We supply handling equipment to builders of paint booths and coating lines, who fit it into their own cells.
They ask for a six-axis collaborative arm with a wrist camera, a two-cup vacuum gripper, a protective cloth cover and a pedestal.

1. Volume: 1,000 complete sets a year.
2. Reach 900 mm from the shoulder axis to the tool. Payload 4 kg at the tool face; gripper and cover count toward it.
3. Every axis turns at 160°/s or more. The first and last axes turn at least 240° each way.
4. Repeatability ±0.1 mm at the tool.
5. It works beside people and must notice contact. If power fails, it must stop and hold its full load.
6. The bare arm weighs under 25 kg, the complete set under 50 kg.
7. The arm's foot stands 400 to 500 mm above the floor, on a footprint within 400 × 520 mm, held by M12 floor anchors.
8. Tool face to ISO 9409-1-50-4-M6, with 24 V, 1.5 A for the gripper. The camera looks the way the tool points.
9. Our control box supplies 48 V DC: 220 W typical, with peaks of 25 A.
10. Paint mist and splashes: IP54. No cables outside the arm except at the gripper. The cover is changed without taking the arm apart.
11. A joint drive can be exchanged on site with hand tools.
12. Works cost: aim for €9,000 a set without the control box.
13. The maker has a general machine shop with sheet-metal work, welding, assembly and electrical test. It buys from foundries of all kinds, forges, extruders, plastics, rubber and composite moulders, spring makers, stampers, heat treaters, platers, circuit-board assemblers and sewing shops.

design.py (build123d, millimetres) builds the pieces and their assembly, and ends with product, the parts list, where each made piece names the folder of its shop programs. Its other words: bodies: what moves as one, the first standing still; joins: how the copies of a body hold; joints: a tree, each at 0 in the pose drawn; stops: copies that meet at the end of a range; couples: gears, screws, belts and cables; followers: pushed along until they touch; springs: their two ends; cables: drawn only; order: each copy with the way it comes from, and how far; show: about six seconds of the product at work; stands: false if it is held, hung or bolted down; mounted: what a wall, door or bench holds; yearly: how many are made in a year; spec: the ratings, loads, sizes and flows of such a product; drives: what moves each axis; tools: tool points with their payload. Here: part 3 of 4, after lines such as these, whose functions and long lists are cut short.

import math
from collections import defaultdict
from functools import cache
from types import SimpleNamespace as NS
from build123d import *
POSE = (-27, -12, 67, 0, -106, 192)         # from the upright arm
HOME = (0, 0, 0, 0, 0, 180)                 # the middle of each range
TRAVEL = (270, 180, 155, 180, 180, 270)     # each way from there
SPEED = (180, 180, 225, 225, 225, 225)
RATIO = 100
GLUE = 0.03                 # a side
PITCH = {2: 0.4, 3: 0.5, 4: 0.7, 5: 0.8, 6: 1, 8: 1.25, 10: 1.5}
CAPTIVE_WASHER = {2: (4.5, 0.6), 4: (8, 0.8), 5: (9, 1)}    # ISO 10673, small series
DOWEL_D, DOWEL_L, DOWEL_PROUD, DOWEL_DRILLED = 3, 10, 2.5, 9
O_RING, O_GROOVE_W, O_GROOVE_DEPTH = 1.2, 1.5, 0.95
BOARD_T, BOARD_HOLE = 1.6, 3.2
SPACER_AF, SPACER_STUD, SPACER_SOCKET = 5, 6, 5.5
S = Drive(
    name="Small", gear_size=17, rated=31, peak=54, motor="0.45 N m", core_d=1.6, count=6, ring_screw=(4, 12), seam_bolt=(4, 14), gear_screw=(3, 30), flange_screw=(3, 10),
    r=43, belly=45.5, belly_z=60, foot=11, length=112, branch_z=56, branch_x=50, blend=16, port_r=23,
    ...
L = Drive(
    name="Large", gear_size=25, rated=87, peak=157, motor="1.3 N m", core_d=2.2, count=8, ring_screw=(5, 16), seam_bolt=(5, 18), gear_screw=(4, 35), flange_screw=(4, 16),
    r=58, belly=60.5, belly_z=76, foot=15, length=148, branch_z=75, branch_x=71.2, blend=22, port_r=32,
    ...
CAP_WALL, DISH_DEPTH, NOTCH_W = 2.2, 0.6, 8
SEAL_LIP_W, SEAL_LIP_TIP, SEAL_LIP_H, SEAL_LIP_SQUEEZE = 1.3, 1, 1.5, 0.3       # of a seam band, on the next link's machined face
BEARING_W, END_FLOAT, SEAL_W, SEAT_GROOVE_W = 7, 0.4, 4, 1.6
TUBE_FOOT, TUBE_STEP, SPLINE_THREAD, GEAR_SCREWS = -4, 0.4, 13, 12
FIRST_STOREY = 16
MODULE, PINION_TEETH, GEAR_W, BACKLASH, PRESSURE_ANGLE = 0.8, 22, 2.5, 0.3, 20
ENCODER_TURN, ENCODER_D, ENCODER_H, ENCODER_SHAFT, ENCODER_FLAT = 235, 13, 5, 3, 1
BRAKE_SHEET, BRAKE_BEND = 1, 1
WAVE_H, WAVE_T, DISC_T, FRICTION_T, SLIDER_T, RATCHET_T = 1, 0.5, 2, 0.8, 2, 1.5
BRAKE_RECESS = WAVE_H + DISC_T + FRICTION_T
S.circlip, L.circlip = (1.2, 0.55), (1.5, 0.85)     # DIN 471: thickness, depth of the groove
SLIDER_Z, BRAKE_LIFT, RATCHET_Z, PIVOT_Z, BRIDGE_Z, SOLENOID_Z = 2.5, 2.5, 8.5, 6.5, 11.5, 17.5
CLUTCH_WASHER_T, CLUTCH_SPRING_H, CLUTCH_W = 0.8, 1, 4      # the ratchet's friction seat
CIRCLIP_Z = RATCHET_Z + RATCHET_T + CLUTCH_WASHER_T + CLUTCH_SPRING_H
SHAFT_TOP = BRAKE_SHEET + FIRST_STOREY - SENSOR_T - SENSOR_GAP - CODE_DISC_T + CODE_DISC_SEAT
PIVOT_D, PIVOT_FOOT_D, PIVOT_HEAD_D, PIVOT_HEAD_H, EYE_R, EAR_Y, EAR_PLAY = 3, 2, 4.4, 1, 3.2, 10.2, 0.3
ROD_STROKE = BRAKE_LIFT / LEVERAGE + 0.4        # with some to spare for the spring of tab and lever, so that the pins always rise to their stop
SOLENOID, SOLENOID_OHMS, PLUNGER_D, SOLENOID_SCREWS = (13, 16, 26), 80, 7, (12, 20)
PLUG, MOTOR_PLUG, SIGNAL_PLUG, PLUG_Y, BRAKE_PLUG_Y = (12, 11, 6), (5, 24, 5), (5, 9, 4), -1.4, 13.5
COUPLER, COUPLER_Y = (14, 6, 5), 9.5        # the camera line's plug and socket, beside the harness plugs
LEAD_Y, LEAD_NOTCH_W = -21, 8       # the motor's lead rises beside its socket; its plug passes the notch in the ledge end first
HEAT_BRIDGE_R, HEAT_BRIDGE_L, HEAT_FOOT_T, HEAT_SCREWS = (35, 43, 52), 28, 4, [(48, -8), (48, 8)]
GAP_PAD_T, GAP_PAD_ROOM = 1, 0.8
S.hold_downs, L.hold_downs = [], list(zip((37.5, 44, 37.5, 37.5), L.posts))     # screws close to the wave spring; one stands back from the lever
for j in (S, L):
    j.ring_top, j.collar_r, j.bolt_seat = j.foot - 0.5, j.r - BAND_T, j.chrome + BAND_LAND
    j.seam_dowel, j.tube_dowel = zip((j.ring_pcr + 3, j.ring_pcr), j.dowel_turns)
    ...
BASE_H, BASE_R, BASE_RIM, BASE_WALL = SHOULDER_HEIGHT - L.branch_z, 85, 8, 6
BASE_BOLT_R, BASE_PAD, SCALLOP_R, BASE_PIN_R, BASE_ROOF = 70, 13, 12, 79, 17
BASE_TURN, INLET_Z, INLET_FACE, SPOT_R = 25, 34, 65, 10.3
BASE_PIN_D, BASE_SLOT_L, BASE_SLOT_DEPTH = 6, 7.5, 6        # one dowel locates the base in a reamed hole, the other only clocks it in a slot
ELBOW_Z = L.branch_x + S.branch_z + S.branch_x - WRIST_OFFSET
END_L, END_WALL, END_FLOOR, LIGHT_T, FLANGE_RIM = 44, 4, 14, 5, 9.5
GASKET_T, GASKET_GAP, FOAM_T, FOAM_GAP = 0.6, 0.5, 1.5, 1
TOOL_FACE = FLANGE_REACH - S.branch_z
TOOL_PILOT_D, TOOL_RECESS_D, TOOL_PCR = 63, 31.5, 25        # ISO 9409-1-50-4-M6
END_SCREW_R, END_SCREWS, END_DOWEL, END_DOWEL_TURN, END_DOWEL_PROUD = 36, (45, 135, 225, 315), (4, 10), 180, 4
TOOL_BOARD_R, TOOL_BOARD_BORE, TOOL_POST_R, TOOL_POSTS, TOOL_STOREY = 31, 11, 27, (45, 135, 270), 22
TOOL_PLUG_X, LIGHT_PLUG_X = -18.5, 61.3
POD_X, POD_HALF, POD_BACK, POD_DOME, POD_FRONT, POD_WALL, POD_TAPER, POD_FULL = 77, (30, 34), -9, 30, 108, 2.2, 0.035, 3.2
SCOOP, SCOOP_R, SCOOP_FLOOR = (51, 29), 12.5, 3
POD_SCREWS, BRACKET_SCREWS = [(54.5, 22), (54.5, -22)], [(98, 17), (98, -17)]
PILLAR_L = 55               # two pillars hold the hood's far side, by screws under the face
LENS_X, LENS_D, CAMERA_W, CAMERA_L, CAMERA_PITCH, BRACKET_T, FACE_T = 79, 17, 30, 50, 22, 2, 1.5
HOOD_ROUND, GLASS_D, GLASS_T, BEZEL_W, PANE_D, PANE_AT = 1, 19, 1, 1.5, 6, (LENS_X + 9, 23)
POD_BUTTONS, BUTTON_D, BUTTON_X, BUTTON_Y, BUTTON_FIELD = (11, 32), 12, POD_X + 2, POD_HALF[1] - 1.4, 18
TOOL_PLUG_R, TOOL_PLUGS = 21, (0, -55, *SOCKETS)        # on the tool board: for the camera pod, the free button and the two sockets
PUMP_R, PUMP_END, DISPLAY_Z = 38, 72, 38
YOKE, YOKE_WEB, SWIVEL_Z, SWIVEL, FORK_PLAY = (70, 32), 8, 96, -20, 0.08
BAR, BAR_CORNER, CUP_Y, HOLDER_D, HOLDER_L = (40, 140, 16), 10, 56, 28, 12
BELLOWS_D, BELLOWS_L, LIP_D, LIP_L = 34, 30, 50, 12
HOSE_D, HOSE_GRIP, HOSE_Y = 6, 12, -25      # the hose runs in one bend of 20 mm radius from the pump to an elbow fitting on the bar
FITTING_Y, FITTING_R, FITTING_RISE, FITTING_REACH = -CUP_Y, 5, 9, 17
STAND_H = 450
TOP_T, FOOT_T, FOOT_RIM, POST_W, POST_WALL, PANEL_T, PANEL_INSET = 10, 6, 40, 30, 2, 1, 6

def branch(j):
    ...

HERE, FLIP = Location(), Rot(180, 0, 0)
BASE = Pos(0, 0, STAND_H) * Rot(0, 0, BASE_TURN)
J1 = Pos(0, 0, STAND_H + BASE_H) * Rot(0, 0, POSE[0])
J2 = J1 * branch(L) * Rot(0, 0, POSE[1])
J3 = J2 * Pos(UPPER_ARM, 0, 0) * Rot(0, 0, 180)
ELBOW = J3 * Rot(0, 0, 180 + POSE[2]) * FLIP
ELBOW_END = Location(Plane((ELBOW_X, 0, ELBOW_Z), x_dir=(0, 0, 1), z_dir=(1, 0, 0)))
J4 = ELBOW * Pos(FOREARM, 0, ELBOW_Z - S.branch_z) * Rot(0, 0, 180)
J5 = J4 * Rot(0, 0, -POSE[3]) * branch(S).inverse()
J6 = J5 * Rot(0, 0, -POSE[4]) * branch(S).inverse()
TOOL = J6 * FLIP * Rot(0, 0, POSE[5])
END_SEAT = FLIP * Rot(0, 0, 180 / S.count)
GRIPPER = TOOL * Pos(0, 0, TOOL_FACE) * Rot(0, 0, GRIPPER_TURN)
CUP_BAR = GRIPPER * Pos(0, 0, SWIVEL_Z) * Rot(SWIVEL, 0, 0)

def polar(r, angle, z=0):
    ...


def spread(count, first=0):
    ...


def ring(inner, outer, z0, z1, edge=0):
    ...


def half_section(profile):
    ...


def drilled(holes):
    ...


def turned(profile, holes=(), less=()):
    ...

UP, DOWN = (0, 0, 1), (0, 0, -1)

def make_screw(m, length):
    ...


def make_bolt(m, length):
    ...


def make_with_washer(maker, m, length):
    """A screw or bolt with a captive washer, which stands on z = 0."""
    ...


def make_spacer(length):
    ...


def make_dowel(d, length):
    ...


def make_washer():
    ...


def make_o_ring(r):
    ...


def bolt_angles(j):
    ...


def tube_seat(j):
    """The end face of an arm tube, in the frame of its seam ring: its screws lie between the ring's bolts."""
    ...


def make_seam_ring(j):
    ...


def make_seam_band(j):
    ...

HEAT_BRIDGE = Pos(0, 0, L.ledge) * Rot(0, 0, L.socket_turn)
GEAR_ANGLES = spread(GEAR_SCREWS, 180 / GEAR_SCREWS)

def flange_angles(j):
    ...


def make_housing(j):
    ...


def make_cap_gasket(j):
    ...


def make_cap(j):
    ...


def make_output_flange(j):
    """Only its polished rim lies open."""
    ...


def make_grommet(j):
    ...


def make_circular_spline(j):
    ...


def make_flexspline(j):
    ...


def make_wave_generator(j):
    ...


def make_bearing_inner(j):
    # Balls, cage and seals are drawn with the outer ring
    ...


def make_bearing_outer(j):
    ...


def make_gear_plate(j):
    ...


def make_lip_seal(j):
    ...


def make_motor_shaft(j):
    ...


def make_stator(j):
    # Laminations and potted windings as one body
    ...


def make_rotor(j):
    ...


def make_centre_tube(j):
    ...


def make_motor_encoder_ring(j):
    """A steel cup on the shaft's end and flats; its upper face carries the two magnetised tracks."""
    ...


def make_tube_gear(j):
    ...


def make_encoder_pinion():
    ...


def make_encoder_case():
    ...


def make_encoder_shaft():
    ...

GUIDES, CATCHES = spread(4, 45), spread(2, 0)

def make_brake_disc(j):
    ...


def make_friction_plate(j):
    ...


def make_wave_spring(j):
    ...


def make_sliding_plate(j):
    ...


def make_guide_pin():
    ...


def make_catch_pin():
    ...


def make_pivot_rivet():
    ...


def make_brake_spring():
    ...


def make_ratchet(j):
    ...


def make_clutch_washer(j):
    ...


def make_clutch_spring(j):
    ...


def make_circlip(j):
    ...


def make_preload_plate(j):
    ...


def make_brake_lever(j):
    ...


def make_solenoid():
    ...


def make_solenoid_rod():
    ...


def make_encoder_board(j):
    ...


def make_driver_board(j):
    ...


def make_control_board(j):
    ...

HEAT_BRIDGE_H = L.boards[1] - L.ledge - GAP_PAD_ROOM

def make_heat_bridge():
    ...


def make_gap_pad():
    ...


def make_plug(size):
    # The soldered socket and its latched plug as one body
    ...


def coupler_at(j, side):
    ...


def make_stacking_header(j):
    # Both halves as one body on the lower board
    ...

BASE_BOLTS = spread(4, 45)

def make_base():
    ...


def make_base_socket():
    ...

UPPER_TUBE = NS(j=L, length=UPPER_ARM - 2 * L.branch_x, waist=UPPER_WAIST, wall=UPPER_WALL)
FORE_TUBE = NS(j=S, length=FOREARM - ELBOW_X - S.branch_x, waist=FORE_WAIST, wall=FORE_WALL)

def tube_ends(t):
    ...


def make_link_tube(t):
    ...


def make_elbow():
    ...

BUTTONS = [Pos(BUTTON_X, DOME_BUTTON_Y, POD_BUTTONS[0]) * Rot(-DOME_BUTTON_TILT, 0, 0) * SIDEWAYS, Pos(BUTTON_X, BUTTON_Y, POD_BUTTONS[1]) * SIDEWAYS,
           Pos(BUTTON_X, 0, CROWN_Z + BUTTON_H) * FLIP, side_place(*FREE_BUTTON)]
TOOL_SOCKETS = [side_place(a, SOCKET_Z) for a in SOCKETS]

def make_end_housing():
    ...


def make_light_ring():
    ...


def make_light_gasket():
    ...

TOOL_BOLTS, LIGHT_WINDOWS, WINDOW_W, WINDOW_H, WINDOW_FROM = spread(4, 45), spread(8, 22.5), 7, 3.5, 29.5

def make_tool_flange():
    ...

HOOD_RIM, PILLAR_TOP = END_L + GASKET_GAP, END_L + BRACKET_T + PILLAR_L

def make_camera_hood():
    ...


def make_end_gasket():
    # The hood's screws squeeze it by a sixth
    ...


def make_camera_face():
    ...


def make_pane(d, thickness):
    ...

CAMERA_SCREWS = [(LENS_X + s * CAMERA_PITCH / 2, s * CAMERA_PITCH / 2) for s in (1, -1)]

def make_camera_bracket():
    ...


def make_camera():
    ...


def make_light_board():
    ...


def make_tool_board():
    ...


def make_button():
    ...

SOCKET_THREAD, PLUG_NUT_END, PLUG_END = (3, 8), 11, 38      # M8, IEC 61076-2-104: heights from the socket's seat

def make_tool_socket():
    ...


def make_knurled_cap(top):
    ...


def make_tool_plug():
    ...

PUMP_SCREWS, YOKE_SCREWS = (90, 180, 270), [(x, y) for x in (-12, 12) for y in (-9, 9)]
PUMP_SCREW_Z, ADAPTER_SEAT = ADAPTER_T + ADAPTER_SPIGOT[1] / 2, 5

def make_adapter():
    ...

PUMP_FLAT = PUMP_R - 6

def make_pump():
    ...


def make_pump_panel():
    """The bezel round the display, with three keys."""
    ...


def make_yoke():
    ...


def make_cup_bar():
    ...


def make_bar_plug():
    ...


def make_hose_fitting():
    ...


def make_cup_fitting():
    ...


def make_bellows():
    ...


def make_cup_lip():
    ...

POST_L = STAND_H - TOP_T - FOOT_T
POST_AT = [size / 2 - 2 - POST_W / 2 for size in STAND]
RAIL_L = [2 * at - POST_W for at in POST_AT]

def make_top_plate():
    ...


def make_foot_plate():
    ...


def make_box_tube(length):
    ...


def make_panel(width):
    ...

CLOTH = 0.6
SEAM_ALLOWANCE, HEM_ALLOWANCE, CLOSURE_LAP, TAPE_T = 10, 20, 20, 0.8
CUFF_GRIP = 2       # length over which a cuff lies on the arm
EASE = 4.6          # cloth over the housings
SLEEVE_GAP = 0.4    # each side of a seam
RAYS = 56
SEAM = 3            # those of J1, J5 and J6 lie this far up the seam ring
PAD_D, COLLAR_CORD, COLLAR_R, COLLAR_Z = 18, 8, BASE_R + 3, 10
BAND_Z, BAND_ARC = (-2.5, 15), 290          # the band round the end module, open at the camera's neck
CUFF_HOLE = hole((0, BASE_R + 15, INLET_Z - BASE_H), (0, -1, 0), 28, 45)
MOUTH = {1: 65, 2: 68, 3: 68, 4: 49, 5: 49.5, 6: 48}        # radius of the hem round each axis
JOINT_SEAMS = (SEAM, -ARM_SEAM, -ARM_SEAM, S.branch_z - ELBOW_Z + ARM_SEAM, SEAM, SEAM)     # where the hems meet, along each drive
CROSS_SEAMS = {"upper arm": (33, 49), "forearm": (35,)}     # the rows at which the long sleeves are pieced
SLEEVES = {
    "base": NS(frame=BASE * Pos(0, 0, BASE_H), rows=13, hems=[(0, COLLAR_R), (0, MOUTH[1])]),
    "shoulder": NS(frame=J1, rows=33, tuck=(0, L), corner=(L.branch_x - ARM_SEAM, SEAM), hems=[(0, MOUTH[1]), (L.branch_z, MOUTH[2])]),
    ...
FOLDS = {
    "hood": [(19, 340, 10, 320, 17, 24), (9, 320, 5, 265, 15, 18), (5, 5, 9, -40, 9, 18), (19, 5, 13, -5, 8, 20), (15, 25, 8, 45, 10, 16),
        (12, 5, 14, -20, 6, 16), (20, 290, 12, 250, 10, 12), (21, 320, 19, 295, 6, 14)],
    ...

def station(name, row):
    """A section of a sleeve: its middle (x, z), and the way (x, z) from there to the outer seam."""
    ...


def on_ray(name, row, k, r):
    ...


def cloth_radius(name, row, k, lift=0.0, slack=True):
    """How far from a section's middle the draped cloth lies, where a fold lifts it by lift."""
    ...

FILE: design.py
@cache
def sleeve(name):
    """Rows of points on the inside and on the outside of a sleeve."""
    s = SLEEVES[name]
    last = s.rows - 1
    radii = [[cloth_radius(name, i, k) for k in range(RAYS)] for i in range(s.rows)]
    plain = [[on_ray(name, i, k, r) for k, r in enumerate(row)] for i, row in enumerate(radii)]
    for i in range(s.rows):
        end = 0 if i < last / 2 else last
        (axis, hem), (x, z, u, w), full = s.hems[end > 0], station(name, end), math.sin(min(abs(i - end) / 4, 1) * math.pi / 2)
        shift = (axis - x) * u + (axis - z) * w
        for k in range(RAYS):
            along = math.dist(plain[max(i - 1, 0)][k], plain[min(i + 1, last)][k]) / 2 + 1.5
            around = math.dist(plain[i][k - 1], plain[i][(k + 1) % RAYS]) * RAYS / 720
            lift = 0
            for row0, angle0, row1, angle1, height, width in FOLDS.get(name, ()):
                for side in (0, 180) if min(row0, row1) - 9 < i < max(row0, row1) + 9 else ():
                    px, py = (i - row0) * along, ((360 * k / RAYS - angle0 - side + 180) % 360 - 180) * around
                    ex, ey = (row1 - row0) * along, (angle1 - angle0) * around
                    f = min(max((px * ex + py * ey) / (ex * ex + ey * ey), 0), 1)
                    off = math.hypot(px - f * ex, py - f * ey, 3)
                    lean = (px * ey - py * ex) / (math.hypot(ex, ey) * off)
                    lift += (height * (0.6 if side else 1) * (0.55 + 1.8 * f * (1 - f)) * max(1 - (off - 3) / (width * (1 + 0.4 * lean)), 0) ** 1.3) ** 3
            if lift:
                radii[i][k] = cloth_radius(name, i, k, lift ** (1 / 3) * min((along - 1.5) / 3, 1))
            if full < 1:
                turn = math.tau * k / RAYS
                at_hem = shift * math.cos(turn) + math.sqrt(hem ** 2 - (shift * math.sin(turn)) ** 2)
                radii[i][k] = max(at_hem + (radii[i][k] - at_hem) * full, cloth_radius(name, i, k, -1, False) * (full > 0))
    for i in CROSS_SEAMS.get(name, ()):                 # the cloth lies flat across a seam
        radii[i - 1:i + 2] = [[sum(three) / 3 for three in zip(*radii[i - 1:i + 2])]] * 3
    draped = [[Vector(on_ray(name, i, k, r)) for k, r in enumerate(row)] for i, row in enumerate(radii)]
    for k in range(RAYS // 2 - 7, RAYS // 2 + 8):       # the cloth evens out where it gathers in the crease
        for i in [*range(1, last), *range(last - 1, 0, -1)] * 8:
            a, p, b = (draped[n][k] for n in (i - 1, i, i + 1))
            crowded = 1 - min((p - a).length, (p - b).length) / 1.5
            if crowded > 0:
                draped[i][k] = p + ((a + b) / 2 - p) * crowded
    inside = []
    for i, row in enumerate(draped):
        inside.append([])
        _, _, u, w = station(name, i)
        for k, p in enumerate(row):
            chords = (draped[min(i + n, last)][k] - draped[max(i - n, 0)][k] for n in range(1, last))
            lengthwise = next(c for c in chords if c.length > 2 * CLOTH) if i not in seam_rows(name) else Vector(w, 0, -u)
            across = row[(k + 1) % RAYS] - row[k - 1] if k % (RAYS // 2) else Vector(0, -1 if k else 1, 0)
            inside[-1].append(p - lengthwise.cross(across).normalized() * CLOTH)
    return inside, draped


def seam_rows(name):
    return (0, *CROSS_SEAMS.get(name, ()), SLEEVES[name].rows - 1)


def panel_rows(name, part):
    first, last = seam_rows(name)[part:part + 2]
    return [faired(rows[first:last + 1]) for rows in sleeve(name)]


def faired(rows):
    """Rows on a cubic B-spline over the rows given; they lie closer at the hems."""
    ends = [[[a + (b - a) * (n / 8) + (a - b * 2 + c) * ((n / 8) ** 3 / 6) for a, b, c in zip(*three)] for n in range(8)] for three in (rows[:3], rows[:-4:-1])]
    return ends[0] + [[(a + b * 4 + c) / 6 for a, b, c in zip(*rows[i:i + 3])] for i in range(len(rows) - 2)] + ends[1][::-1]


def cloth_face(rows, back):
    """One side of a panel, with its two seams and its two hems."""
    halves = [(row + row[:1])[RAYS // 2:] if back else row[:RAYS // 2 + 1] for row in rows]
    end = RAYS // 2 - 2
    face = Shell.make_loft([Wire(Edge.make_bspline(half, [0, 0, 0, *range(end + 1), end, end, end], 3)) for half in halves]).face()
    edges = sorted(face.edges(), key=lambda e: abs((e @ 0.5).Y))
    return face, sorted(edges[:2], key=lambda e: e.distance_to(rows[0][0])), sorted(edges[2:], key=lambda e: e.distance_to(rows[0][0]))


def cut_edge(a, b):
    """The flat face between two curves that lie side by side."""
    return Face(Wire([a, b, *(Edge.make_line(a @ t, min(b @ 0, b @ 1, key=lambda p: (p - a @ t).length)) for t in (0, 1))]))

def make_jacket_panel(name, part, back):
    (inner, *inner_edges), (outer, *outer_edges) = (cloth_face(rows, back) for rows in panel_rows(name, part))
    with BuildPart() as panel:
        add(Solid(Shell([inner, outer, *map(cut_edge, sum(inner_edges, []), sum(outer_edges, []))])), clean=False)
        if name == "base" and not back:
            add(drilled([CUFF_HOLE]), mode=Mode.SUBTRACT)
    return panel.part


def make_jacket_pad():
    return turned(ring(0, PAD_D / 2, 0, DISH_DEPTH + EASE - CLOTH - TAPE_T))


def tape_section(inside, outside):
    seam = Plane(inside[0], x_dir=inside[0] - outside[0], z_dir=(inside[0] - outside[0]).cross(Vector(0, 1, 0)))
    edge = [tuple(seam.to_local_coords((inside[0] + inside[k] * 3 + inside[2 * k]) / 5))[:2] for k in (-1, 0, 1)]
    return seam * Face(Wire.make_polygon(edge + [(x + TAPE_T, y) for x, y in edge[::-1]]))


def make_jacket_tape(name):
    """Both halves, closed, under the outer seam; it ends short of the hems."""
    lengths = [list(map(tape_section, *panel_rows(name, part))) for part in range(len(seam_rows(name)) - 1)]
    del lengths[0][:6], lengths[-1][-6:]
    with BuildPart() as tape:
        for sections in lengths:
            loft(sections, clean=False)
    return tape.part


def make_jacket_cuff(mouth, grip, length):
    """From the hem that it is sewn to, across the gap and under the next hem, down to the arm."""
    outside = [(mouth, 0), (mouth - CLOTH - 0.2, 2 * SLEEVE_GAP), (grip + CLOTH, length - CUFF_GRIP), (grip + CLOTH, length)]
    return turned(outside + [(r - CLOTH, z) for r, z in outside[::-1]])


def make_jacket_collar():
    """Two rolls: the lower one grips the base's rim, and the sleeve is sewn to the upper."""
    with BuildPart() as collar:
        with BuildSketch(Plane.XZ):
            with Locations((BASE_R + COLLAR_CORD / 2, COLLAR_CORD / 2 + 0.2), (COLLAR_R, COLLAR_Z)):
                Circle(COLLAR_CORD / 2)
        revolve(axis=Axis.Z)
    return collar.part


def make_jacket_cuff_band():
    with BuildPart() as band:
        revolve(half_section(ring(S.r + GLUE, S.r + GLUE + CLOTH, *BAND_Z)).rotate(Axis.Z, 180 - BAND_ARC / 2), Axis.Z, BAND_ARC)
    return band.part


# ---------------------------------------------------------------- the pieces
pieces, SHAPES = {}, {}
GREY, TUBE_GREY, SILVER, BLACK = "#5b5a58 paint", "#77777a paint", "#b9babd paint", "black plastic"
ALUMINIUM, STAINLESS, PLATE_STEEL, SHAFT_STEEL = "aluminium 6061-T6", "stainless steel 304", "structural steel S355", "alloy steel 42CrMo4"
PIN_STEEL, RIVET_STEEL = "case-hardening steel 16MnCr5", "cold-heading steel C10C"
CAST = "aluminium A356"


def made(name, material, finish, maker, *sizes, **more):
    pieces[name] = {"folder": name.lower().replace(" ", "_"), "material": material, "finish": finish, **more}
    SHAPES[name] = (maker, sizes)
    return name


def bought(name, sold_as, maker, *sizes, **more):
    pieces[name] = {"bought": sold_as, **more}
    SHAPES[name] = (maker, sizes)
    return name


def thread(d, start, end, male=False, pitch=None):
    return {"male": male, "d": d, "pitch": pitch or PITCH[d], "from": list(start), "to": list(end)}


def coupling_thread(male):
    return thread(8, *((0, 0, z) for z in SOCKET_THREAD), male, 1)


def screw(m, length):
    """Class 12.9, fitted with thread locker."""
    return bought(f"Screw M{m}x{length}", f"ISO4762 M{m}x{length}", make_screw, m, length)


def sealing_screw(m, length):
    return bought(f"Sealing screw M{m}x{length}", f"socket cap screw M{m} x {length} with a sealing ring under its head", make_screw, m, length, material=STAINLESS, finish="stainless steel",
                  threads=[thread(m, (0, 0, 0), (0, 0, -length), True)])


def with_washer(kind, sold_as, maker, m, length):
    """Class 10.9, its thread coated with thread locker."""
    return bought(f"{kind} M{m}x{length}", f"{sold_as} M{m} x {length} with a captive washer, ISO 10644", make_with_washer, maker, m, length, material="bolt steel 23MnB4", finish="zinc steel",
                  threads=[thread(m, (0, 0, 0), (0, 0, CAPTIVE_WASHER[m][1] - length), True)])


def dowel(d, length):
    return bought(f"Dowel {d}x{length}", f"ISO2338 {d}x{length}", make_dowel, d, length)


def spacer(length):
    return bought(f"Spacer M3x{length}", f"hexagon spacer M3 x {length}, male-female", make_spacer, length, material="brass C360", finish="brass",
                  threads=[thread(3, (0, 0, 0), (0, 0, -SPACER_STUD), True), thread(3, (0, 0, length), (0, 0, length - SPACER_SOCKET))])


def o_ring(r):
    size = f"{2 * r - O_RING:g}x{O_RING}"
    return bought(f"O ring {size}", f"ORING {size}", make_o_ring, r, material="rubber NBR")


HARNESS_PLUG = bought("Harness plug", "keyed and latched wire-to-board plug with strain relief, and socket, 2 x 30 A and 4 x 3 A", make_plug, PLUG, material="PA6 V0", finish="white plastic", grams=2)
PHASE_PLUG = bought("Motor plug", "keyed blade plug with its lead at one end, and socket, 3 x 20 A", make_plug, MOTOR_PLUG, material="PA6 V0", finish="white plastic", grams=2)
LEAD_PLUG = bought("Signal plug", "keyed wire-to-board plug and socket, 8 x 2 A", make_plug, SIGNAL_PLUG, material="PA6 V0", finish="white plastic", grams=0.5)
CAMERA_COUPLER = bought("Camera coupler", "keyed, latched and shielded in-line plug and socket for USB 2, on a self-adhesive foot", make_plug, COUPLER, material="PA6 V0", finish="nickel", grams=1.5)

# ---------------------------------------------------------------- how they go together
PLACES, bodies = defaultdict(list), defaultdict(list)
joins, joints, stops, couples, followers, springs, drives, cables = [], [], [], [], [], [], [], []
LINKS = ["pedestal", "shoulder", "upper arm", "forearm", "wrist 1", "wrist 2", "end module"]


def point(frame, x=0, y=0, z=0):
    return list((frame * Pos(x, y, z)).position)


def heading(frame, way=UP):
    return list((frame * Pos(*way)).position - frame.position)


def copy_of(name, body, place):
    PLACES[name].append(place)
    bodies[body].append(f"{name}-{len(PLACES[name])}")
    return bodies[body][-1]


def copies(name):
    maker, sizes = SHAPES[name]
    shape = maker(*sizes)
    return [place * shape for place in PLACES[name]]


class Bench:
    """A sub-assembly: its steps, with places and directions in its own frame."""

    def __init__(self, name, body, frame):
        self.name, self.body, self.frame, self.steps = name, body, frame, []

    def step(self, names, way=UP, travel=60):
        self.steps.append({"put": names, "from": heading(self.frame, way), "travel": travel} if self.steps else {"put": names})

    def several(self, name, places, way=UP, travel=60, body=None, join=None):
        names = [copy_of(name, body or self.body, self.frame * place) for place in places]
        self.step(names, way, travel)
        joins.extend([n, *join] for n in names if join)
        return names

    def put(self, name, place=HERE, way=UP, travel=60, body=None, join=None):
        return self.several(name, [place], way, travel, body, join)[0]

    def drive_in(self, name, places, travel=45, body=None):
        """Screws and the like, each along its own axis."""
        for way in dict.fromkeys(tuple(round(v, 5) for v in heading(p)) for p in places):
            self.several(name, [p for p in places if math.dist(heading(p), way) < 1e-3], way, travel, body)

    def stretch_on(self, name, place, gripped, body=None):
        rubber = copy_of(name, body or self.body, self.frame * place)
        self.steps.append({"put": [rubber], "in_place": "opened"})
        joins.append([rubber, gripped, "press"])

    def take(self, other, way=UP, travel=100):
        self.steps.append({"group": other.name, "steps": other.steps})
        self.step(["@" + other.name], way, travel)


def circle_of(r, angles, z, turn=HERE):
    return [Rot(0, 0, a) * Pos(r, 0, z) * turn for a in angles]


def lead(d, finish, *through):
    cables.append({"d": d, "finish": finish, "through": [[body, point(frame, *at), heading(frame, way)] for body, frame, at, way in through]})


def fit_brake(axis, j, frame, body):
    """Springs lift the catch pins into the ratchet's path; drawn released, with the solenoid's rod holding the lever down."""
    b = Bench(f"{axis} brake unit", body, frame * Pos(0, 0, j.ledge) * Rot(0, 0, j.brake_turn))
    slipping, slider, lever = (f"{axis} brake {part}" for part in ("disc", "plate", "lever"))
    disc = b.put(made(f"{j.name} brake disc", PLATE_STEEL, "blackened steel", make_brake_disc, j), Pos(0, 0, -WAVE_H - DISC_T), body=slipping)
    b.put(made(f"{j.name} friction plate", "cork", "cork", make_friction_plate, j), Pos(0, 0, -BRAKE_RECESS), DOWN, body=slipping, join=(disc, "glue"))
    wave = b.put(bought(f"{j.name} wave spring", f"wave spring washer {2 * j.disc_r - 11:g} x {2 * j.disc_r - 1:g} x {WAVE_T}, {j.brake_newtons} N at {WAVE_H} mm", make_wave_spring, j,
                        material="spring steel", finish="steel", flexible=True), Pos(0, 0, -WAVE_H))
    b.put(made(f"{j.name} preload plate", PLATE_STEEL, "blackened steel", make_preload_plate, j))
    coils = b.several(made("Brake spring", STAINLESS, "stainless steel", make_brake_spring), circle_of(j.pin_r, GUIDES, -WAVE_H))
    catch = Bench(f"{axis} catch plate", slider, b.frame)
    sliding = catch.put(made(f"{j.name} sliding plate", PLATE_STEEL, "blackened steel", make_sliding_plate, j), Pos(0, 0, SLIDER_Z))
    catch.several(made("Catch pin", PIN_STEEL, "blackened steel", make_catch_pin, set=True), circle_of(j.pin_r, CATCHES, SLIDER_Z + SLIDER_T), join=(sliding, "stake"))
    b.take(catch)
    b.several(made("Guide pin", PIN_STEEL, "blackened steel", make_guide_pin, set=True), circle_of(j.pin_r, GUIDES, -WAVE_H), body=slipping, join=(disc, "stake"))
    b.fork = b.put(made(f"{j.name} brake lever", STAINLESS, "stainless steel", make_brake_lever, j), Pos(j.rod_x, 0, BRIDGE_Z) * Rot(0, 180, 0), body=lever)
    for s in (1, -1):
        b.put(made("Pivot rivet", RIVET_STEEL, "blackened steel", make_pivot_rivet, set=True), Pos(j.pivot_x, s * (EAR_Y + BRAKE_SHEET), PIVOT_Z) * Rot(-s * 90, 0, 0), (0, s, 0), 8, lever, (b.fork, "stake"))
    joints.extend([
        {"name": lever, "type": "hinge", "on": body, "moves": lever, "at": point(b.frame, j.pivot_x, 0, PIVOT_Z), "axis": heading(b.frame, (0, -1, 0)), "range": [0, math.degrees(BRAKE_LIFT / -j.pivot_x)]},
        {"name": slipping, "type": "hinge", "on": body, "moves": slipping, "at": point(b.frame, 0, 0, -WAVE_H - DISC_T / 2), "axis": heading(b.frame), "holds_by": [wave, disc]},
        {"name": slider, "type": "slide", "on": slipping, "moves": slider, "at": point(b.frame, 0, 0, SLIDER_Z), "axis": heading(b.frame), "range": [0, BRAKE_LIFT]}])
    followers.append({"joint": slider, "between": [sliding, b.fork], "toward": 1})
    springs.extend({"copy": c, "from": [slipping, point(b.frame, *polar(j.pin_r, a, -WAVE_H))], "to": [slider, point(b.frame, *polar(j.pin_r, a, SLIDER_Z))]} for c, a in zip(coils, GUIDES))
    return b


def fit_ratchet(axis, j, drive, shaft):
    """It is clamped on the shaft by friction alone, and slips at 4 or 1.5 N m, half as much again as the brake disc: the pins are struck by the light ratchet, not by the rotor."""
    spinning, slipping = f"{axis} rotor", f"{axis} ratchet"
    at = lambda z: Pos(0, 0, j.ledge + z)
    thickness, free, newtons = j.clutch_spring
    ratchet = drive.put(made(f"{j.name} ratchet", "steel C45", "blackened steel", make_ratchet, j), at(RATCHET_Z), body=slipping)
    washer = drive.put(made(f"{j.name} clutch washer", "steel C45", "blackened steel", make_clutch_washer, j), at(RATCHET_Z + RATCHET_T), body=spinning)
    drive.put(bought(f"{j.name} clutch spring", f"disc spring {2 * j.neck_r + 0.5:g} x {2 * (j.neck_r + CLUTCH_W):g} x {thickness}, {free} mm free, {newtons} N at {CLUTCH_SPRING_H} mm", make_clutch_spring, j,
                     material="spring steel", finish="steel", flexible=True), at(CIRCLIP_Z - CLUTCH_SPRING_H), body=spinning)
    drive.put(bought(f"{j.name} circlip", f"circlip DIN 471 {2 * j.neck_r:g} x {j.circlip[0]}", make_circlip, j, material="spring steel", finish="blackened steel", flexible=True),
              at(CIRCLIP_Z), body=spinning, join=(shaft, "snap"))
    return {"name": slipping, "type": "hinge", "on": spinning, "moves": slipping, "at": point(drive.frame * at(RATCHET_Z + RATCHET_T / 2)), "axis": heading(drive.frame), "holds_by": [washer, ratchet]}


def fit_solenoid(axis, j, drive, brake):
    """It goes in after the encoder disc. With current on, it is slid down its slots until the catch pins clear the ratchet by the gauge; a key reaches its screws over the housing's rim."""
    name, rod = f"push solenoid 48 V 2.3 W held, {SOLENOID_OHMS} ohm, class F: when hot, 7 N at 1 mm on a pulse of full voltage, 15 N closed at a third of it", f"{axis} brake rod"
    frame, back = brake.frame * Pos(j.rod_x, 0, SOLENOID_Z), -SOLENOID[0] / 2
    tapped_back = [thread(2, (back, 0, z), (back + 2.9, 0, z)) for z in SOLENOID_SCREWS]
    solenoid = [copy_of(bought("Brake solenoid", name, make_solenoid, finish="zinc steel", grams=28, threads=tapped_back), drive.body, frame),
                copy_of(bought("Solenoid rod", name, make_solenoid_rod, finish="steel", grams=6.5), rod, frame)]
    drive.step(solenoid)
    drive.drive_in(with_washer("Screw", "socket cap screw", make_screw, 2, 4), [drive.frame.inverse() * frame * Pos(back - BRAKE_SHEET, 0, z) * Rot(0, -90, 0) for z in SOLENOID_SCREWS], 10)
    # The solenoid holds its rod only while it has current
    joints.append({"name": rod, "type": "slide", "on": drive.body, "moves": rod, "at": point(frame, 0, 0, 9), "axis": heading(frame), "range": [0, ROD_STROKE], "holds_by": solenoid})
    followers.insert(-1, {"joint": f"{axis} brake lever", "between": [brake.fork, solenoid[1]], "toward": 1})
    top = j.boards[2] + BOARD_T + SIGNAL_PLUG[2] - j.ledge - SOLENOID_Z
    leaving, end, arriving = (UP, (BRAKE_PLUG_Y - SIGNAL_PLUG[0] / 2, top - 1), (0, 1, 0)) if top > SOLENOID[2] else ((0, 1, 1), (BRAKE_PLUG_Y, top), DOWN)
    for x, look in ((-1, "red PVC"), (1, "black PVC")):
        lead(0.9, look, (drive.body, frame, (x, 6, SOLENOID[2]), leaving), (drive.body, frame, (x, *end), arriving))


def fit_encoder(card, board, j, turning):
    unit, place = "multi-turn absolute rotary encoder, 14 bit, SPI, 3.3 V", circle_of(j.encoder_r, [ENCODER_TURN], BOARD_T, Rot(0, 0, 180 / PINION_TEETH))[0]
    case = copy_of(bought("Encoder case", unit, make_encoder_case, finish=BLACK, grams=2), card.body, card.frame * place)
    shaft = copy_of(bought("Encoder shaft", unit, make_encoder_shaft, finish="stainless steel", grams=0.8), turning, card.frame * place)
    card.step([case, shaft])
    joins.append([case, board, "solder"])
    return card.put(made("Encoder pinion", "PA6", "white plastic", make_encoder_pinion), place * Pos(0, 0, j.tube_top - GEAR_W - j.boards[2] - BOARD_T), DOWN, 20, turning, (shaft, "glue"))


def fit_drive(number, j, frame, body, output, output_body):
    """A whole joint drive: its housing stands in frame, its output flange in output."""
    axis, name = f"J{number}", j.name
    spinning, counting = f"{axis} rotor", f"{axis} encoder"
    gear_name = f"hollow strain wave reducer, size {j.gear_size}, {RATIO}:1, with crossed roller bearing"
    motor_name = f"frameless brushless servo motor {2 * j.stator_r:g} mm, 48 V, {j.motor}"
    bearing_name = f"sealed ball bearing {j.bearing} C3"

    gear = Bench(f"{axis} gear", body, frame)
    flex = copy_of(bought(f"{name} flexspline", gear_name, make_flexspline, j, finish="steel", grams=j.grams["flexspline"]), body, frame)
    spline = copy_of(bought(f"{name} circular spline", gear_name, make_circular_spline, j, finish="steel", grams=j.grams["circular"],
                            threads=[thread(j.flange_screw[0], polar(j.flange_pcr, a, j.ring_top), polar(j.flange_pcr, a, j.ring_top + SPLINE_THREAD)) for a in flange_angles(j)]), output_body, output)
    wave = copy_of(bought(f"{name} wave generator", gear_name, make_wave_generator, j, finish="steel", grams=j.grams["wave"]), spinning, frame)
    gear.step([flex, spline, wave])
    races = []      # only their inner rings are pressed; the upper one is bonded in the gear plate and locates the rotor, the lower one slides in the flange
    for z, way, holder in ((j.ring_top - BEARING_W, DOWN, output_body), (j.upper_bearing, UP, body)):
        inner = copy_of(bought(f"Bearing {j.bearing} inner ring", bearing_name, make_bearing_inner, j, material="bearing steel 100Cr6", finish="steel"), spinning, frame * Pos(0, 0, z))
        races.append(copy_of(bought(f"Bearing {j.bearing} outer ring", bearing_name, make_bearing_outer, j, material="bearing steel 100Cr6", finish="steel"), holder, frame * Pos(0, 0, z)))
        gear.step([inner, races[-1]], way)
        joins.append([inner, wave, "press"])
    gear.put(o_ring(j.o_rings[1]), Pos(0, 0, j.gear_to + O_GROOVE_DEPTH / 2))
    cover = gear.put(made(f"{name} gear plate", ALUMINIUM, "aluminium", make_gear_plate, j), join=(races[1], "glue"))
    rotor = Bench(f"{axis} rotor shaft", spinning, frame)
    shaft = rotor.put(made(f"{name} motor shaft", SHAFT_STEEL, "blackened steel", make_motor_shaft, j), join=(wave, "press"))
    magnets = rotor.put(bought(f"{name} rotor", motor_name, make_rotor, j, finish="nickel", grams=j.grams["rotor"]), Pos(0, 0, j.shoulder + 4.5), join=(shaft, "glue"))
    gear.put(bought(f"{name} lip seal", f"shaft seal {2 * j.sleeve_r:g} x {2 * j.bearing_r - 2:g} x {SEAL_W}", make_lip_seal, j, material="rubber NBR", finish="black rubber"),
             Pos(0, 0, j.upper_bearing + BEARING_W + 0.5), join=(cover, "press"))
    gear.take(rotor)
    hub = Bench(f"{axis} output", output_body, output)
    flange = hub.put(made(f"{name} output flange", ALUMINIUM, "chrome", make_output_flange, j))
    hub.stretch_on(o_ring(j.o_rings[2]), Pos(0, 0, j.ring_top - BEARING_W / 2), races[0])
    hub.put(made(f"{name} grommet", "rubber NBR", "black rubber", make_grommet, j), way=DOWN, join=(flange, "glue"))
    tube = hub.put(made(f"{name} centre tube", ALUMINIUM, "aluminium", make_centre_tube, j), output.inverse() * frame * Rot(0, 0, ENCODER_TURN), join=(flange, "glue"))
    hub.put(o_ring(j.o_rings[0]), Pos(0, 0, j.ring_top - O_GROOVE_DEPTH / 2), travel=j.length)

    drive = Bench(f"{axis} drive", body, frame)
    drive.housing = drive.put(made(f"{name} housing", CAST, GREY, make_housing, j))
    stator = drive.put(bought(f"{name} stator", motor_name, make_stator, j, finish="copper", grams=j.grams["stator"]), Pos(0, 0, j.stator_to), DOWN, 80, join=(drive.housing, "glue"))
    drive.take(gear, DOWN, j.length)
    drive.drive_in(screw(*j.gear_screw), circle_of(j.gear_pcr, GEAR_ANGLES, j.gear_from, FLIP))
    drive.take(hub, DOWN, j.length)
    drive.drive_in(screw(*j.flange_screw), [frame.inverse() * output * p for p in circle_of(j.flange_pcr, flange_angles(j), j.flange_seat, FLIP)], body=output_body)
    drive.seam = NS(j=j, frame=output, body=output_body, ring=flange)
    brake = fit_brake(axis, j, frame, body)
    drive.take(brake)
    if j is L:
        drive.drive_in(screw(3, 6), [Pos(polar(r, a, j.ledge + BRAKE_SHEET)) for r, a in j.hold_downs], 80)
        bridge = drive.put(made("Heat bridge", "aluminium 6063-T6", "aluminium", make_heat_bridge), HEAT_BRIDGE)
        drive.drive_in(screw(3, 10), [HEAT_BRIDGE * Pos(x, y, HEAT_FOOT_T) for x, y in HEAT_SCREWS], 80)
        drive.put(bought("Gap pad", f"self-adhesive insulating thermal pad, {GAP_PAD_T} mm", make_gap_pad, material="silicone", finish="grey rubber"),
                  HEAT_BRIDGE * Pos(HEAT_BRIDGE_R[0], 0, HEAT_BRIDGE_H), join=(bridge, "glue"))
    posts = lambda z: circle_of(j.post_r, j.posts, z, Rot(0, 0, 30))
    drive.drive_in(spacer(FIRST_STOREY), posts(j.ledge + BRAKE_SHEET), 80)
    clutch = fit_ratchet(axis, j, drive, shaft)
    drive.put(bought(f"{name} motor encoder ring", f"axial magnetic nonius disc for the {j.sensor}, {j.pole_pairs} and {j.pole_pairs - 1} pole pairs, on a cup with two flats", make_motor_encoder_ring, j,
                     finish="blackened steel", grams=j.grams["code"]), Pos(0, 0, j.ledge + SHAFT_TOP), body=spinning, join=(shaft, "glue"))
    fit_solenoid(axis, j, drive, brake)
    for level, (kind, maker) in enumerate((("encoder", make_encoder_board), ("driver", make_driver_board), ("control", make_control_board))):
        card = Bench(f"{axis} {kind} card", body, frame * Pos(0, 0, j.boards[level]))
        board = card.put(made(f"{name} {kind} board", "FR4", "green plastic", maker, j))
        if level == 1:
            card.several(PHASE_PLUG, circle_of(j.socket_r, [j.socket_turn], BOARD_T), join=(board, "solder"))
        if level < 2:
            card.put(bought(f"{name} stacking header", f"keyed board-to-board connector, {j.storey} mm, 2 power blades of 25 A and 14 signal pins", make_stacking_header, j, material="PA6 V0", finish=BLACK, grams=2),
                     circle_of(j.header[0], j.header[1:], BOARD_T, Rot(0, 0, 90))[0], join=(board, "solder"))
        else:
            card.several(HARNESS_PLUG, [Pos(x, PLUG_Y, BOARD_T) for x in j.plugs], join=(board, "solder"))
            card.put(LEAD_PLUG, Rot(0, 0, j.brake_turn) * Pos(j.rod_x, BRAKE_PLUG_Y, BOARD_T) * Rot(0, 0, 90), join=(board, "solder"))
            card.put(CAMERA_COUPLER, Pos(*coupler_at(j, SIDES[number - 1]), BOARD_T), join=(board, "glue"))
            wheel = drive.put(made(f"{name} tube gear", "PA6", BLACK, make_tube_gear, j), Pos(0, 0, j.tube_top - GEAR_W) * Rot(0, 0, ENCODER_TURN), body=output_body, join=(tube, "glue"))
            pinion = fit_encoder(card, board, j, counting)
        drive.take(card, UP, 60)
        drive.drive_in(spacer(j.storey), posts(j.boards[level] + BOARD_T))
    socket, level = frame * Rot(0, 0, j.socket_turn), j.boards[1] + BOARD_T + MOTOR_PLUG[2] / 2
    for (x, y, _), look in zip((polar(0.6 * j.core_d, a) for a in spread(3)), ("brown plastic", "black plastic", "grey plastic")):
        lead(j.core_d, look, (body, socket * Pos(x, y), polar(j.lead_r, j.lead_turn - j.socket_turn, j.stator_to), UP),
             (body, socket * Pos(x, y), (j.socket_r, LEAD_Y, level + LEAD_Y + MOTOR_PLUG[1] / 2), UP), (body, socket * Pos(x, 0, -y), (j.socket_r, -MOTOR_PLUG[1] / 2, level), (0, 1, 0)))
    fit_seat(drive, j, branch(j))

    way, k = heading(frame, UP if number <= 3 else DOWN), number - 1
    # The whole range of each axis; the controller keeps the arm off its pedestal and off itself
    joints.insert(k, {"name": axis, "type": "hinge", "on": LINKS[k], "moves": LINKS[number], "at": point(frame, 0, 0, j.gear_from), "axis": way, "range": [HOME[k] - POSE[k] + s * TRAVEL[k] for s in (-1, 1)]})
    joints.extend([{"name": spinning, "type": "hinge", "on": body, "moves": spinning, "at": point(frame, 0, 0, j.upper_bearing), "axis": way}, clutch])
    couples.append({"follows": spinning, "drive": axis, "ratio": -RATIO if number <= 2 else RATIO, "between": [wave, flex if number <= 2 else spline], "unit": True})
    joints.append({"name": counting, "type": "hinge", "on": body, "moves": counting, "at": point(frame, *polar(j.encoder_r, ENCODER_TURN, j.boards[2] + BOARD_T + 1)), "axis": way})
    couples.append({"follows": counting, "drive": axis, "ratio": (1 if number <= 2 else -1) * j.tube_teeth / PINION_TEETH, "between": [pinion, wheel]})
    drives.append({"joint": axis, "by": [stator, magnets], "rated": j.rated, "peak": j.peak, "speed": SPEED[k], "brake": True})
    return drive


def fit_dowel(bench, place, at):
    """In a seat of the bench's housing; place is in the bench's frame."""
    bench.put(dowel(DOWEL_D, DOWEL_L), place * Pos(polar(*at, DOWEL_PROUD - DOWEL_L)), heading(place), 15, join=(bench.housing, "press"))


def fit_seat(bench, j, place):
    """A straight driver runs a seam's bolts into the open seat, to half a turn short of home."""
    fit_dowel(bench, place, j.seam_dowel)
    bench.drive_in(with_washer("Bolt", "hexagon bolt", make_bolt, *j.seam_bolt), [place * p for p in circle_of(j.ring_pcr, bolt_angles(j), j.bolt_seat, Rot(0, 0, 30))], 30)


def fit_link_tube(name, t, body, frame):
    j, link = t.j, Bench(f"{name.lower()} with rings", body, frame)
    link.housing, link.seams = link.put(made(name, CAST, TUBE_GREY, make_link_tube, t)), []
    for end, which in zip(tube_ends(t), ("near", "far")):
        fit_dowel(link, end * tube_seat(j), j.tube_dowel)
        collar = Bench(f"{which} ring of the {name.lower()}", body, frame * end)
        link.seams.append(NS(j=j, frame=collar.frame, body=body, ring=collar.put(made(f"{j.name} seam ring", ALUMINIUM, TUBE_GREY, make_seam_ring, j))))
        link.take(collar, heading(end, DOWN), 20)
        link.drive_in(screw(*j.ring_screw), [end * tube_seat(j) * p for p in circle_of(j.ring_pcr, bolt_angles(j), j.ring_seat)], 30)
    return link


def close_seam(bench, link, seam, way):
    """The link is seated on the spigot and turned until the dowel stops it, with the flange under the bolts' heads. A spanner tightens these, and the band is stretched over them."""
    bench.take(link, heading(seam.frame, way), 40)
    bench.steps[-1]["turn"] = {"at": point(seam.frame), "axis": heading(seam.frame, way), "angle": seam.j.twist}
    bench.stretch_on(made(f"{seam.j.name} seam band", "rubber NBR", "#6c6b69 plastic", make_seam_band, seam.j), seam.frame, seam.ring, seam.body)


def fit_cap(bench, drive, j):
    lid = Bench(drive.name + " cap", drive.body, drive.frame)
    drive.cap = lid.put(made(f"{j.name} cap", "PC-ABS", "#5b5a58 plastic", make_cap, j))
    lid.put(made(f"{j.name} cap gasket", "rubber EPDM", "#c4c4c0 plastic", make_cap_gasket, j), way=DOWN, join=(drive.cap, "glue"))
    bench.take(lid, heading(drive.frame), 70)
    bench.drive_in(sealing_screw(3, 6), [drive.frame * p for p in circle_of(j.post_r, j.posts, j.post_top + CAP_WALL)], 15, drive.body)


def fit_pedestal(b):
    steel, paint = "mild steel S235", "#6d7076 paint"
    foot = b.put(made("Foot plate", steel, paint, make_foot_plate))
    corners = [(x, y) for x in (-1, 1) for y in (-1, 1)]
    posts = dict(zip(corners, b.several(made("Post", steel, paint, make_box_tube, POST_L), [Pos(x * POST_AT[0], y * POST_AT[1], FOOT_T) for x, y in corners], join=(foot, "weld"))))
    for k, side in enumerate(("Front", "Side")):
        for s in (-1, 1):
            face, ends = Rot(0, 0, 90 - 90 * s - 90 * k) * Pos(0, POST_AT[1 - k], 0), [posts[c] for c in corners if c[1 - k] == s]
            panel = b.put(made(f"{side} panel", "steel DC01", paint, make_panel, RAIL_L[k]), face * Pos(0, POST_W / 2 - PANEL_INSET, FOOT_T + (POST_L - POST_W) / 2) * Rot(90, 0, 0), heading(face, (0, 1, 0)))
            rail = b.put(made(f"{side} rail", steel, paint, make_box_tube, RAIL_L[k]), face * Pos(-RAIL_L[k] / 2, 0, STAND_H - TOP_T - POST_W / 2) * Rot(0, 90, 0))
            joins.extend([piece, post, "weld"] for piece in (panel, rail) for post in ends)
    top = b.put(made("Top plate", steel, paint, make_top_plate), Pos(0, 0, STAND_H - TOP_T))
    joins.extend([top, post, "weld"] for post in posts.values())
    b.several(dowel(BASE_PIN_D, 12), [BASE * Pos(s * BASE_PIN_R, 0, -7) for s in (1, -1)], join=(top, "press"))
    b.housing = b.put(made("Base", CAST, "#a3abb0 paint", make_base), BASE)
    b.several(bought("Washer M10", "ISO7089 M10", make_washer), [BASE * p for p in circle_of(BASE_BOLT_R, BASE_BOLTS, BASE_PAD)], travel=70)
    b.drive_in(screw(10, 25), [BASE * p for p in circle_of(BASE_BOLT_R, BASE_BOLTS, BASE_PAD + 2)], 90)
    b.drive_in(bought("Base connector", "M23 hybrid socket with its plug, 48 V 30 A, two more feeds, bus and camera lines", make_base_socket, finish=BLACK, grams=110,
                      threads=[thread(20, (0, 0, 0), (0, 0, -12), True, 1.5)]), [INLET])


def fit_end_module():
    b = Bench("open end module", LINKS[6], TOOL)
    b.housing = b.put(made("End housing", CAST, SILVER, make_end_housing))
    fit_seat(b, S, END_SEAT)
    b.drive_in(bought("Wrist button", "stainless push button 12 mm, 24 V 2 A, IP65", make_button, finish="stainless steel", grams=6, threads=[thread(BUTTON_D, (0, 0, 0), (0, 0, -7), True, 0.75)]), BUTTONS, 20)
    b.drive_in(bought("Tool socket", "M8 panel socket, 24 V 1.5 A", make_tool_socket, finish=BLACK, grams=5, threads=[thread(8, (0, 0, 0), (0, 0, -5.5), True, 0.5), coupling_thread(True)]), TOOL_SOCKETS, 20)
    b.drive_in(bought("Socket cap", "screw cap for an M8 socket", make_knurled_cap, SOCKET_THREAD[1] + 1.5, finish=BLACK, grams=0.5, threads=[coupling_thread(False)]), TOOL_SOCKETS[1:], 20)
    b.drive_in(spacer(TOOL_STOREY), circle_of(TOOL_POST_R, TOOL_POSTS, END_FLOOR))
    card = Bench("tool card", b.body, TOOL * Pos(0, 0, END_FLOOR + TOOL_STOREY))
    board = card.put(made("Tool board", "FR4", "green plastic", make_tool_board))
    card.put(HARNESS_PLUG, Pos(TOOL_PLUG_X, PLUG_Y, BOARD_T), join=(board, "solder"))
    card.several(LEAD_PLUG, circle_of(TOOL_PLUG_R, TOOL_PLUGS, BOARD_T), join=(board, "solder"))
    b.take(card)
    b.drive_in(screw(3, 6), circle_of(TOOL_POST_R, TOOL_POSTS, END_FLOOR + TOOL_STOREY + BOARD_T))
    gasket = b.put(made("End gasket", "rubber CR", "#c4c4c0 plastic", make_end_gasket), Pos(0, 0, HOOD_RIM - GASKET_T), join=(b.housing, "glue"))
    glow = b.put(made("Light ring", "PC", "#7fe8c0 plastic", make_light_ring), Pos(0, 0, HOOD_RIM), join=(gasket, "glue"))
    b.put(made("Light gasket", "foam", "white plastic", make_light_gasket), Pos(0, 0, END_L + LIGHT_T - FOAM_GAP), join=(glow, "glue"))
    b.put(dowel(*END_DOWEL), Pos(polar(END_SCREW_R, END_DOWEL_TURN, END_L + END_DOWEL_PROUD - END_DOWEL[1])), join=(b.housing, "press"))
    return b

def close_end_module(bench):
    """Once the module is on J6: the loom is plugged into the tool board and the camera line into the camera, and only then flange and hood go on."""
    b = Bench("end module", LINKS[6], TOOL)
    b.steps = bench.steps
    eye = Bench("camera unit", b.body, TOOL * Pos(0, 0, END_L + BRACKET_T))
    eye.put(bought("Camera", "5 megapixel autofocus colour camera, USB, 5 V 1.5 W", make_camera, finish=BLACK, grams=60,
                   threads=[thread(3, (x, y, z), (x, y, z + depth)) for x, y in CAMERA_SCREWS for z, depth in ((0, 6), (CAMERA_L, -6))]))
    eye.put(made("Camera bracket", "aluminium 5052-H32", "aluminium", make_camera_bracket), Pos(0, 0, -BRACKET_T), DOWN)
    eye.drive_in(screw(3, 6), [Pos(x, y, -BRACKET_T) * FLIP for x, y in CAMERA_SCREWS])
    light = Bench("light card", b.body, eye.frame * Pos(0, 0, CAMERA_L))
    board = light.put(made("Light board", "FR4", "white plastic", make_light_board), Pos(LENS_X, 0))
    light.put(LEAD_PLUG, Pos(LIGHT_PLUG_X, 0) * FLIP, DOWN, join=(board, "solder"))
    eye.take(light)
    eye.drive_in(screw(3, 6), [Pos(x, y, CAMERA_L + BOARD_T) for x, y in CAMERA_SCREWS])
    b.take(eye)
    b.drive_in(spacer(PILLAR_L), [Pos(x, y, END_L + BRACKET_T) for x, y in BRACKET_SCREWS], 80)
    flange = b.put(made("Tool flange", ALUMINIUM, "aluminium", make_tool_flange), travel=80)
    b.drive_in(screw(4, 16), circle_of(END_SCREW_R, END_SCREWS, END_L + FLANGE_RIM - 4), 80)
    hood = b.put(made("Camera hood", "PC-ABS", SILVER, make_camera_hood), travel=80)
    b.drive_in(sealing_screw(3, 8), [Pos(x, y, END_L + SCOOP_FLOOR) for x, y in POD_SCREWS], 80)
    b.drive_in(screw(3, 6), [Pos(x, y, PILLAR_TOP + POD_WALL) for x, y in BRACKET_SCREWS])
    face = b.put(made("Camera face", "acrylic", "white plastic", make_camera_face), join=(hood, "glue"))      # on peelable sealing tape
    b.put(bought("Lens window", f"coated glass window {GLASS_D} x {GLASS_T}", make_pane, GLASS_D, GLASS_T, material="glass", finish="clear"), Pos(LENS_X, 0, POD_FRONT), join=(face, "glue"))
    b.put(bought("Dark pane", f"black filter glass {PANE_D} x {FACE_T}", make_pane, PANE_D, FACE_T, material="glass", finish=BLACK), Pos(*PANE_AT, POD_FRONT - FACE_T), join=(face, "glue"))
    return flange


def fit_gripper(bench, flange):
    b = Bench("gripper mount", LINKS[6], TOOL * Pos(0, 0, TOOL_FACE))
    b.steps = bench.steps
    b.put(dowel(6, 10), Pos(TOOL_PCR, 0, -6), travel=15, join=(flange, "press"))
    b.put(made("Gripper adapter", ALUMINIUM, "black paint", make_adapter), travel=70)
    b.drive_in(screw(6, 12), circle_of(TOOL_PCR, TOOL_BOLTS, ADAPTER_SEAT), 70)
    hand, pump_name = Bench("vacuum gripper", b.body, GRIPPER), "electric vacuum pump unit with non-return valve, release valve closed without current, vacuum switch and display, 0.6 bar, 24 V 0.6 A"
    hand.step([copy_of(bought("Vacuum pump", pump_name, make_pump, finish=BLACK, grams=390, threads=[thread(4, (x, y, PUMP_END), (x, y, PUMP_END - 10)) for x, y in YOKE_SCREWS]), b.body, GRIPPER),
               copy_of(bought("Pump panel", pump_name, make_pump_panel, finish="#9a9a98 plastic", grams=10), b.body, GRIPPER * Pos(0, -PUMP_FLAT, DISPLAY_Z) * Rot(90, 0, 0))])
    joins.append([*hand.steps[0]["put"], "glue"])       # the bezel comes fitted to the pump
    hand.put(made("Gripper yoke", ALUMINIUM, "black paint", make_yoke), Pos(0, 0, PUMP_END))
    hand.drive_in(screw(4, 12), [Pos(x, y, PUMP_END + YOKE_WEB - 4) for x, y in YOKE_SCREWS])
    bar = Bench("cup bar with cups", b.body, CUP_BAR)
    cups = lambda z: [Pos(0, s * CUP_Y, BAR[2] / 2 + z) for s in (-1, 1)]
    bar.put(made("Cup bar", ALUMINIUM, "black paint", make_cup_bar))
    bar.drive_in(bought("Bar plug", "ISO4026 M8x6", make_bar_plug), [Pos(0, s * BAR[1] / 2, 0) * Rot(-s * 90, 0, 0) for s in (1, -1)])       # with thread sealant
    bar.drive_in(bought("Hose fitting", "push-in swivel elbow fitting M5 for 6 mm hose", make_hose_fitting, finish=BLACK, grams=4, threads=[thread(5, (0, 0, 0), (0, 0, -4), True)]), [Pos(0, FITTING_Y, -BAR[2] / 2) * FLIP])
    cup_name = f"bellows suction cup {LIP_D} mm, M10 x 1"
    for fitting, bellows, lip in zip(cups(0), cups(HOLDER_L), cups(HOLDER_L + BELLOWS_L)):
        bar.step([copy_of(bought("Cup fitting", cup_name, make_cup_fitting, finish=BLACK, grams=12, threads=[thread(10, (0, 0, 0), (0, 0, -4.5), True, 1)]), b.body, CUP_BAR * fitting),
                  copy_of(bought("Cup bellows", cup_name, make_bellows, material="TPU", finish="#b4d930 plastic", grams=10), b.body, CUP_BAR * bellows),
                  copy_of(bought("Cup lip", cup_name, make_cup_lip, material="TPU", finish="#0b429b plastic", grams=6), b.body, CUP_BAR * lip)])
    hand.take(bar)
    hand.drive_in(screw(6, 20), [Pos(s * (YOKE[0] / 2 - 4), 0, SWIVEL_Z) * Rot(0, s * 90, 0) for s in (1, -1)])
    b.take(hand, UP, 70)
    b.drive_in(screw(4, 10), circle_of(PUMP_R - 4, PUMP_SCREWS, PUMP_SCREW_Z, Rot(0, 90, 0)), 20)
    plug_name, socket = "moulded M8 cable plug, 8 pins", TOOL * TOOL_SOCKETS[0]
    b.step([copy_of(bought("Tool plug nut", plug_name, make_knurled_cap, PLUG_NUT_END, finish="nickel", grams=2, threads=[coupling_thread(False)]), b.body, socket),
            copy_of(bought("Tool plug", plug_name, make_tool_plug, finish=BLACK, grams=3), b.body, socket)], heading(TOOL_SOCKETS[0]), 20)
    lead(HOSE_D, "black rubber", *[(b.body, GRIPPER, (0, HOSE_Y, PUMP_END - depth), UP) for depth in (HOSE_GRIP, 0)],
         *[(b.body, CUP_BAR, (0, FITTING_Y + FITTING_REACH - depth, -BAR[2] / 2 - FITTING_RISE), (0, -1, 0)) for depth in (0, HOSE_GRIP)])


def fit_jacket(bench, fastened_to, end_ring):
    for k, ((name, s), body, holder) in enumerate(zip(SLEEVES.items(), LINKS, fastened_to)):
        if name == "base":
            hold = copy_of(bought("Jacket collar", f"cloth-covered twin elastic cord {COLLAR_CORD} mm", make_jacket_collar, material="rubber", finish="white fabric"), body, BASE)
            bench.steps.append({"put": [hold], "in_place": "tied"})
            joins.append([hold, holder, "tie"])         # an elastic ring
        else:
            x, j = s.tuck
            hold = bench.put(bought("Jacket pad", "self-adhesive hook-and-loop pad", make_jacket_pad, material="felt", finish="white fabric"),
                             s.frame * Pos(x, 0, j.length - DISH_DEPTH + (ELBOW_Z - S.branch_z) * bool(x)), heading(s.frame), 20, body, (holder, "glue"))
        lengths = {1: [""], 2: [" lower", " upper"], 3: [" lower", " middle", " upper"]}[len(seam_rows(name)) - 1]
        tape = copy_of(bought(f"Jacket {name} tape", "sew-on low-profile hook-and-loop tape, 16 mm", make_jacket_tape, name, material="fabric", finish="white fabric"), body, s.frame)
        bench.steps.append({"put": [tape], "in_place": "wound"})
        fronts, backs = ([bench.put(made(f"Jacket {name}{length} {side}", "fabric", "white fabric", make_jacket_panel, name, part, back), s.frame, heading(s.frame, (0, 1 - 2 * back, 0)), 120, body, (tape, "sew"))
                          for part, length in enumerate(lengths)] for back, side in enumerate(("front", "back")))
        joins.extend([*pair, "sew"] for pair in (*zip(fronts, backs), *zip(fronts, fronts[1:]), *zip(backs, backs[1:]), (hold, fronts[0] if name == "base" else tape)))
        # Each sleeve's cuff grips the seam band of the next joint, which is on the same link at J1 and J2 and turns in the cuff at J3 to J5; the hood's turns on the cuff band
        j, frame = DRIVES[k][:2]
        hem = JOINT_SEAMS[k] - SLEEVE_GAP
        place, grip, length = (Pos(0, 0, hem), j.r, j.foot - SEAL_LIP_H - hem) if k < 5 else (Pos(0, 0, SEAM + SLEEVE_GAP) * FLIP, j.r + CLOTH + 0.2, 2 * SEAM)
        cuff = copy_of(bought(f"Jacket cuff {2 * MOUTH[k + 1]:g}", "knitted elastic cuffing", make_jacket_cuff, MOUTH[k + 1], grip, length, material="fabric", finish="white fabric"), body, frame * place)
        bench.steps.append({"put": [cuff], "in_place": "wound"})
        joins.extend([cuff, panels[-1], "sew"] for panels in (fronts, backs))
    strap = copy_of(made("Jacket cuff band", "fabric", "white fabric", make_jacket_cuff_band), LINKS[6], TOOL)
    bench.steps.append({"put": [strap], "in_place": "wound"})
    joins.append([strap, end_ring, "glue"])         # by self-adhesive hook-and-loop tape


INLET = BASE * Pos(0, INLET_FACE, INLET_Z) * Rot(-90, 0, 0)
# Each drive: its size, its housing's frame and link, its output's frame and link
DRIVES = [(L, J1, LINKS[1], BASE * Pos(0, 0, BASE_H), LINKS[0]), (L, J2, LINKS[2], J1 * branch(L), LINKS[1]), (L, J3, LINKS[2], ELBOW * FLIP, LINKS[3]),
          (S, J4, LINKS[3], J5 * branch(S), LINKS[4]), (S, J5, LINKS[4], J6 * branch(S), LINKS[5]), (S, J6, LINKS[5], TOOL * END_SEAT, LINKS[6])]
SIDES = (-1, 1, -1, -1, 1, 1)       # which way round the row of cables lies in each drive


def fit_robot():
    robot = Bench("robot", LINKS[0], HERE)
    fit_pedestal(robot)
    d1, d2, d3, d4, d5, d6 = units = [fit_drive(k + 1, *row) for k, row in enumerate(DRIVES)]
    fit_seat(robot, L, d1.seam.frame)
    upper = fit_link_tube("Upper arm tube", UPPER_TUBE, LINKS[2], J2 * branch(L))
    elbow = Bench("elbow with dowels", LINKS[3], ELBOW)
    elbow.housing = elbow.put(made("Elbow", CAST, "#9c9c9e paint", make_elbow))
    fit_seat(elbow, L, FLIP)
    fit_seat(elbow, S, ELBOW_END)
    fore = fit_link_tube("Forearm tube", FORE_TUBE, LINKS[3], ELBOW * ELBOW_END)
    end = fit_end_module()
    for link, seam, way in ((d1, d1.seam, UP), (d2, d2.seam, UP), (upper, upper.seams[0], UP), (d3, upper.seams[1], DOWN), (elbow, d3.seam, DOWN),
                            (fore, fore.seams[0], UP), (d4, fore.seams[1], DOWN), (d5, d4.seam, DOWN), (d6, d5.seam, DOWN), (end, d6.seam, DOWN)):
        close_seam(robot, link, seam, way)
    flange = close_end_module(robot)
    for unit, row in zip(units, DRIVES):
        fit_cap(robot, unit, row[0])
    fit_gripper(robot, flange)
    fit_jacket(robot, [robot.housing, d1.cap, d2.cap, d4.cap, d5.cap, d6.cap], d6.seam.ring)
    return robot.steps


order = fit_robot()

# ---------------------------------------------------------------- harness
# One loom from each drive to the next, plugged at both ends; its plug passes the centre tubes end first, and it is threaded as its seam is closed.
# The camera's shielded USB line is parted likewise, by a coupler under each cap. All are fine-stranded FEP wires that lie loose, to twist.
# Side by side through every joint: offset, diameter
CORES = [(-4.6, 2.7, "red plastic"), (-1.8, 2.7, "black plastic"), (1.3, 3.3, "green plastic")]     # motor rail and 0 V (2.5 mm2); bus pair, AUX and SAFE (0.34 mm2) in one sheath
CAMERA_LINE = (4.5, 3, "blue plastic")
BEND_R, PORT_LIFT = 10, 1
OUT, IN = (1, 0, 0), (-1, 0, 0)


def backward(way):
    return [(body, frame, at, [-v for v in toward]) for body, frame, at, toward in way[::-1]]


def plug_z(j):
    return j.boards[2] + BOARD_T + PLUG[2] / 2
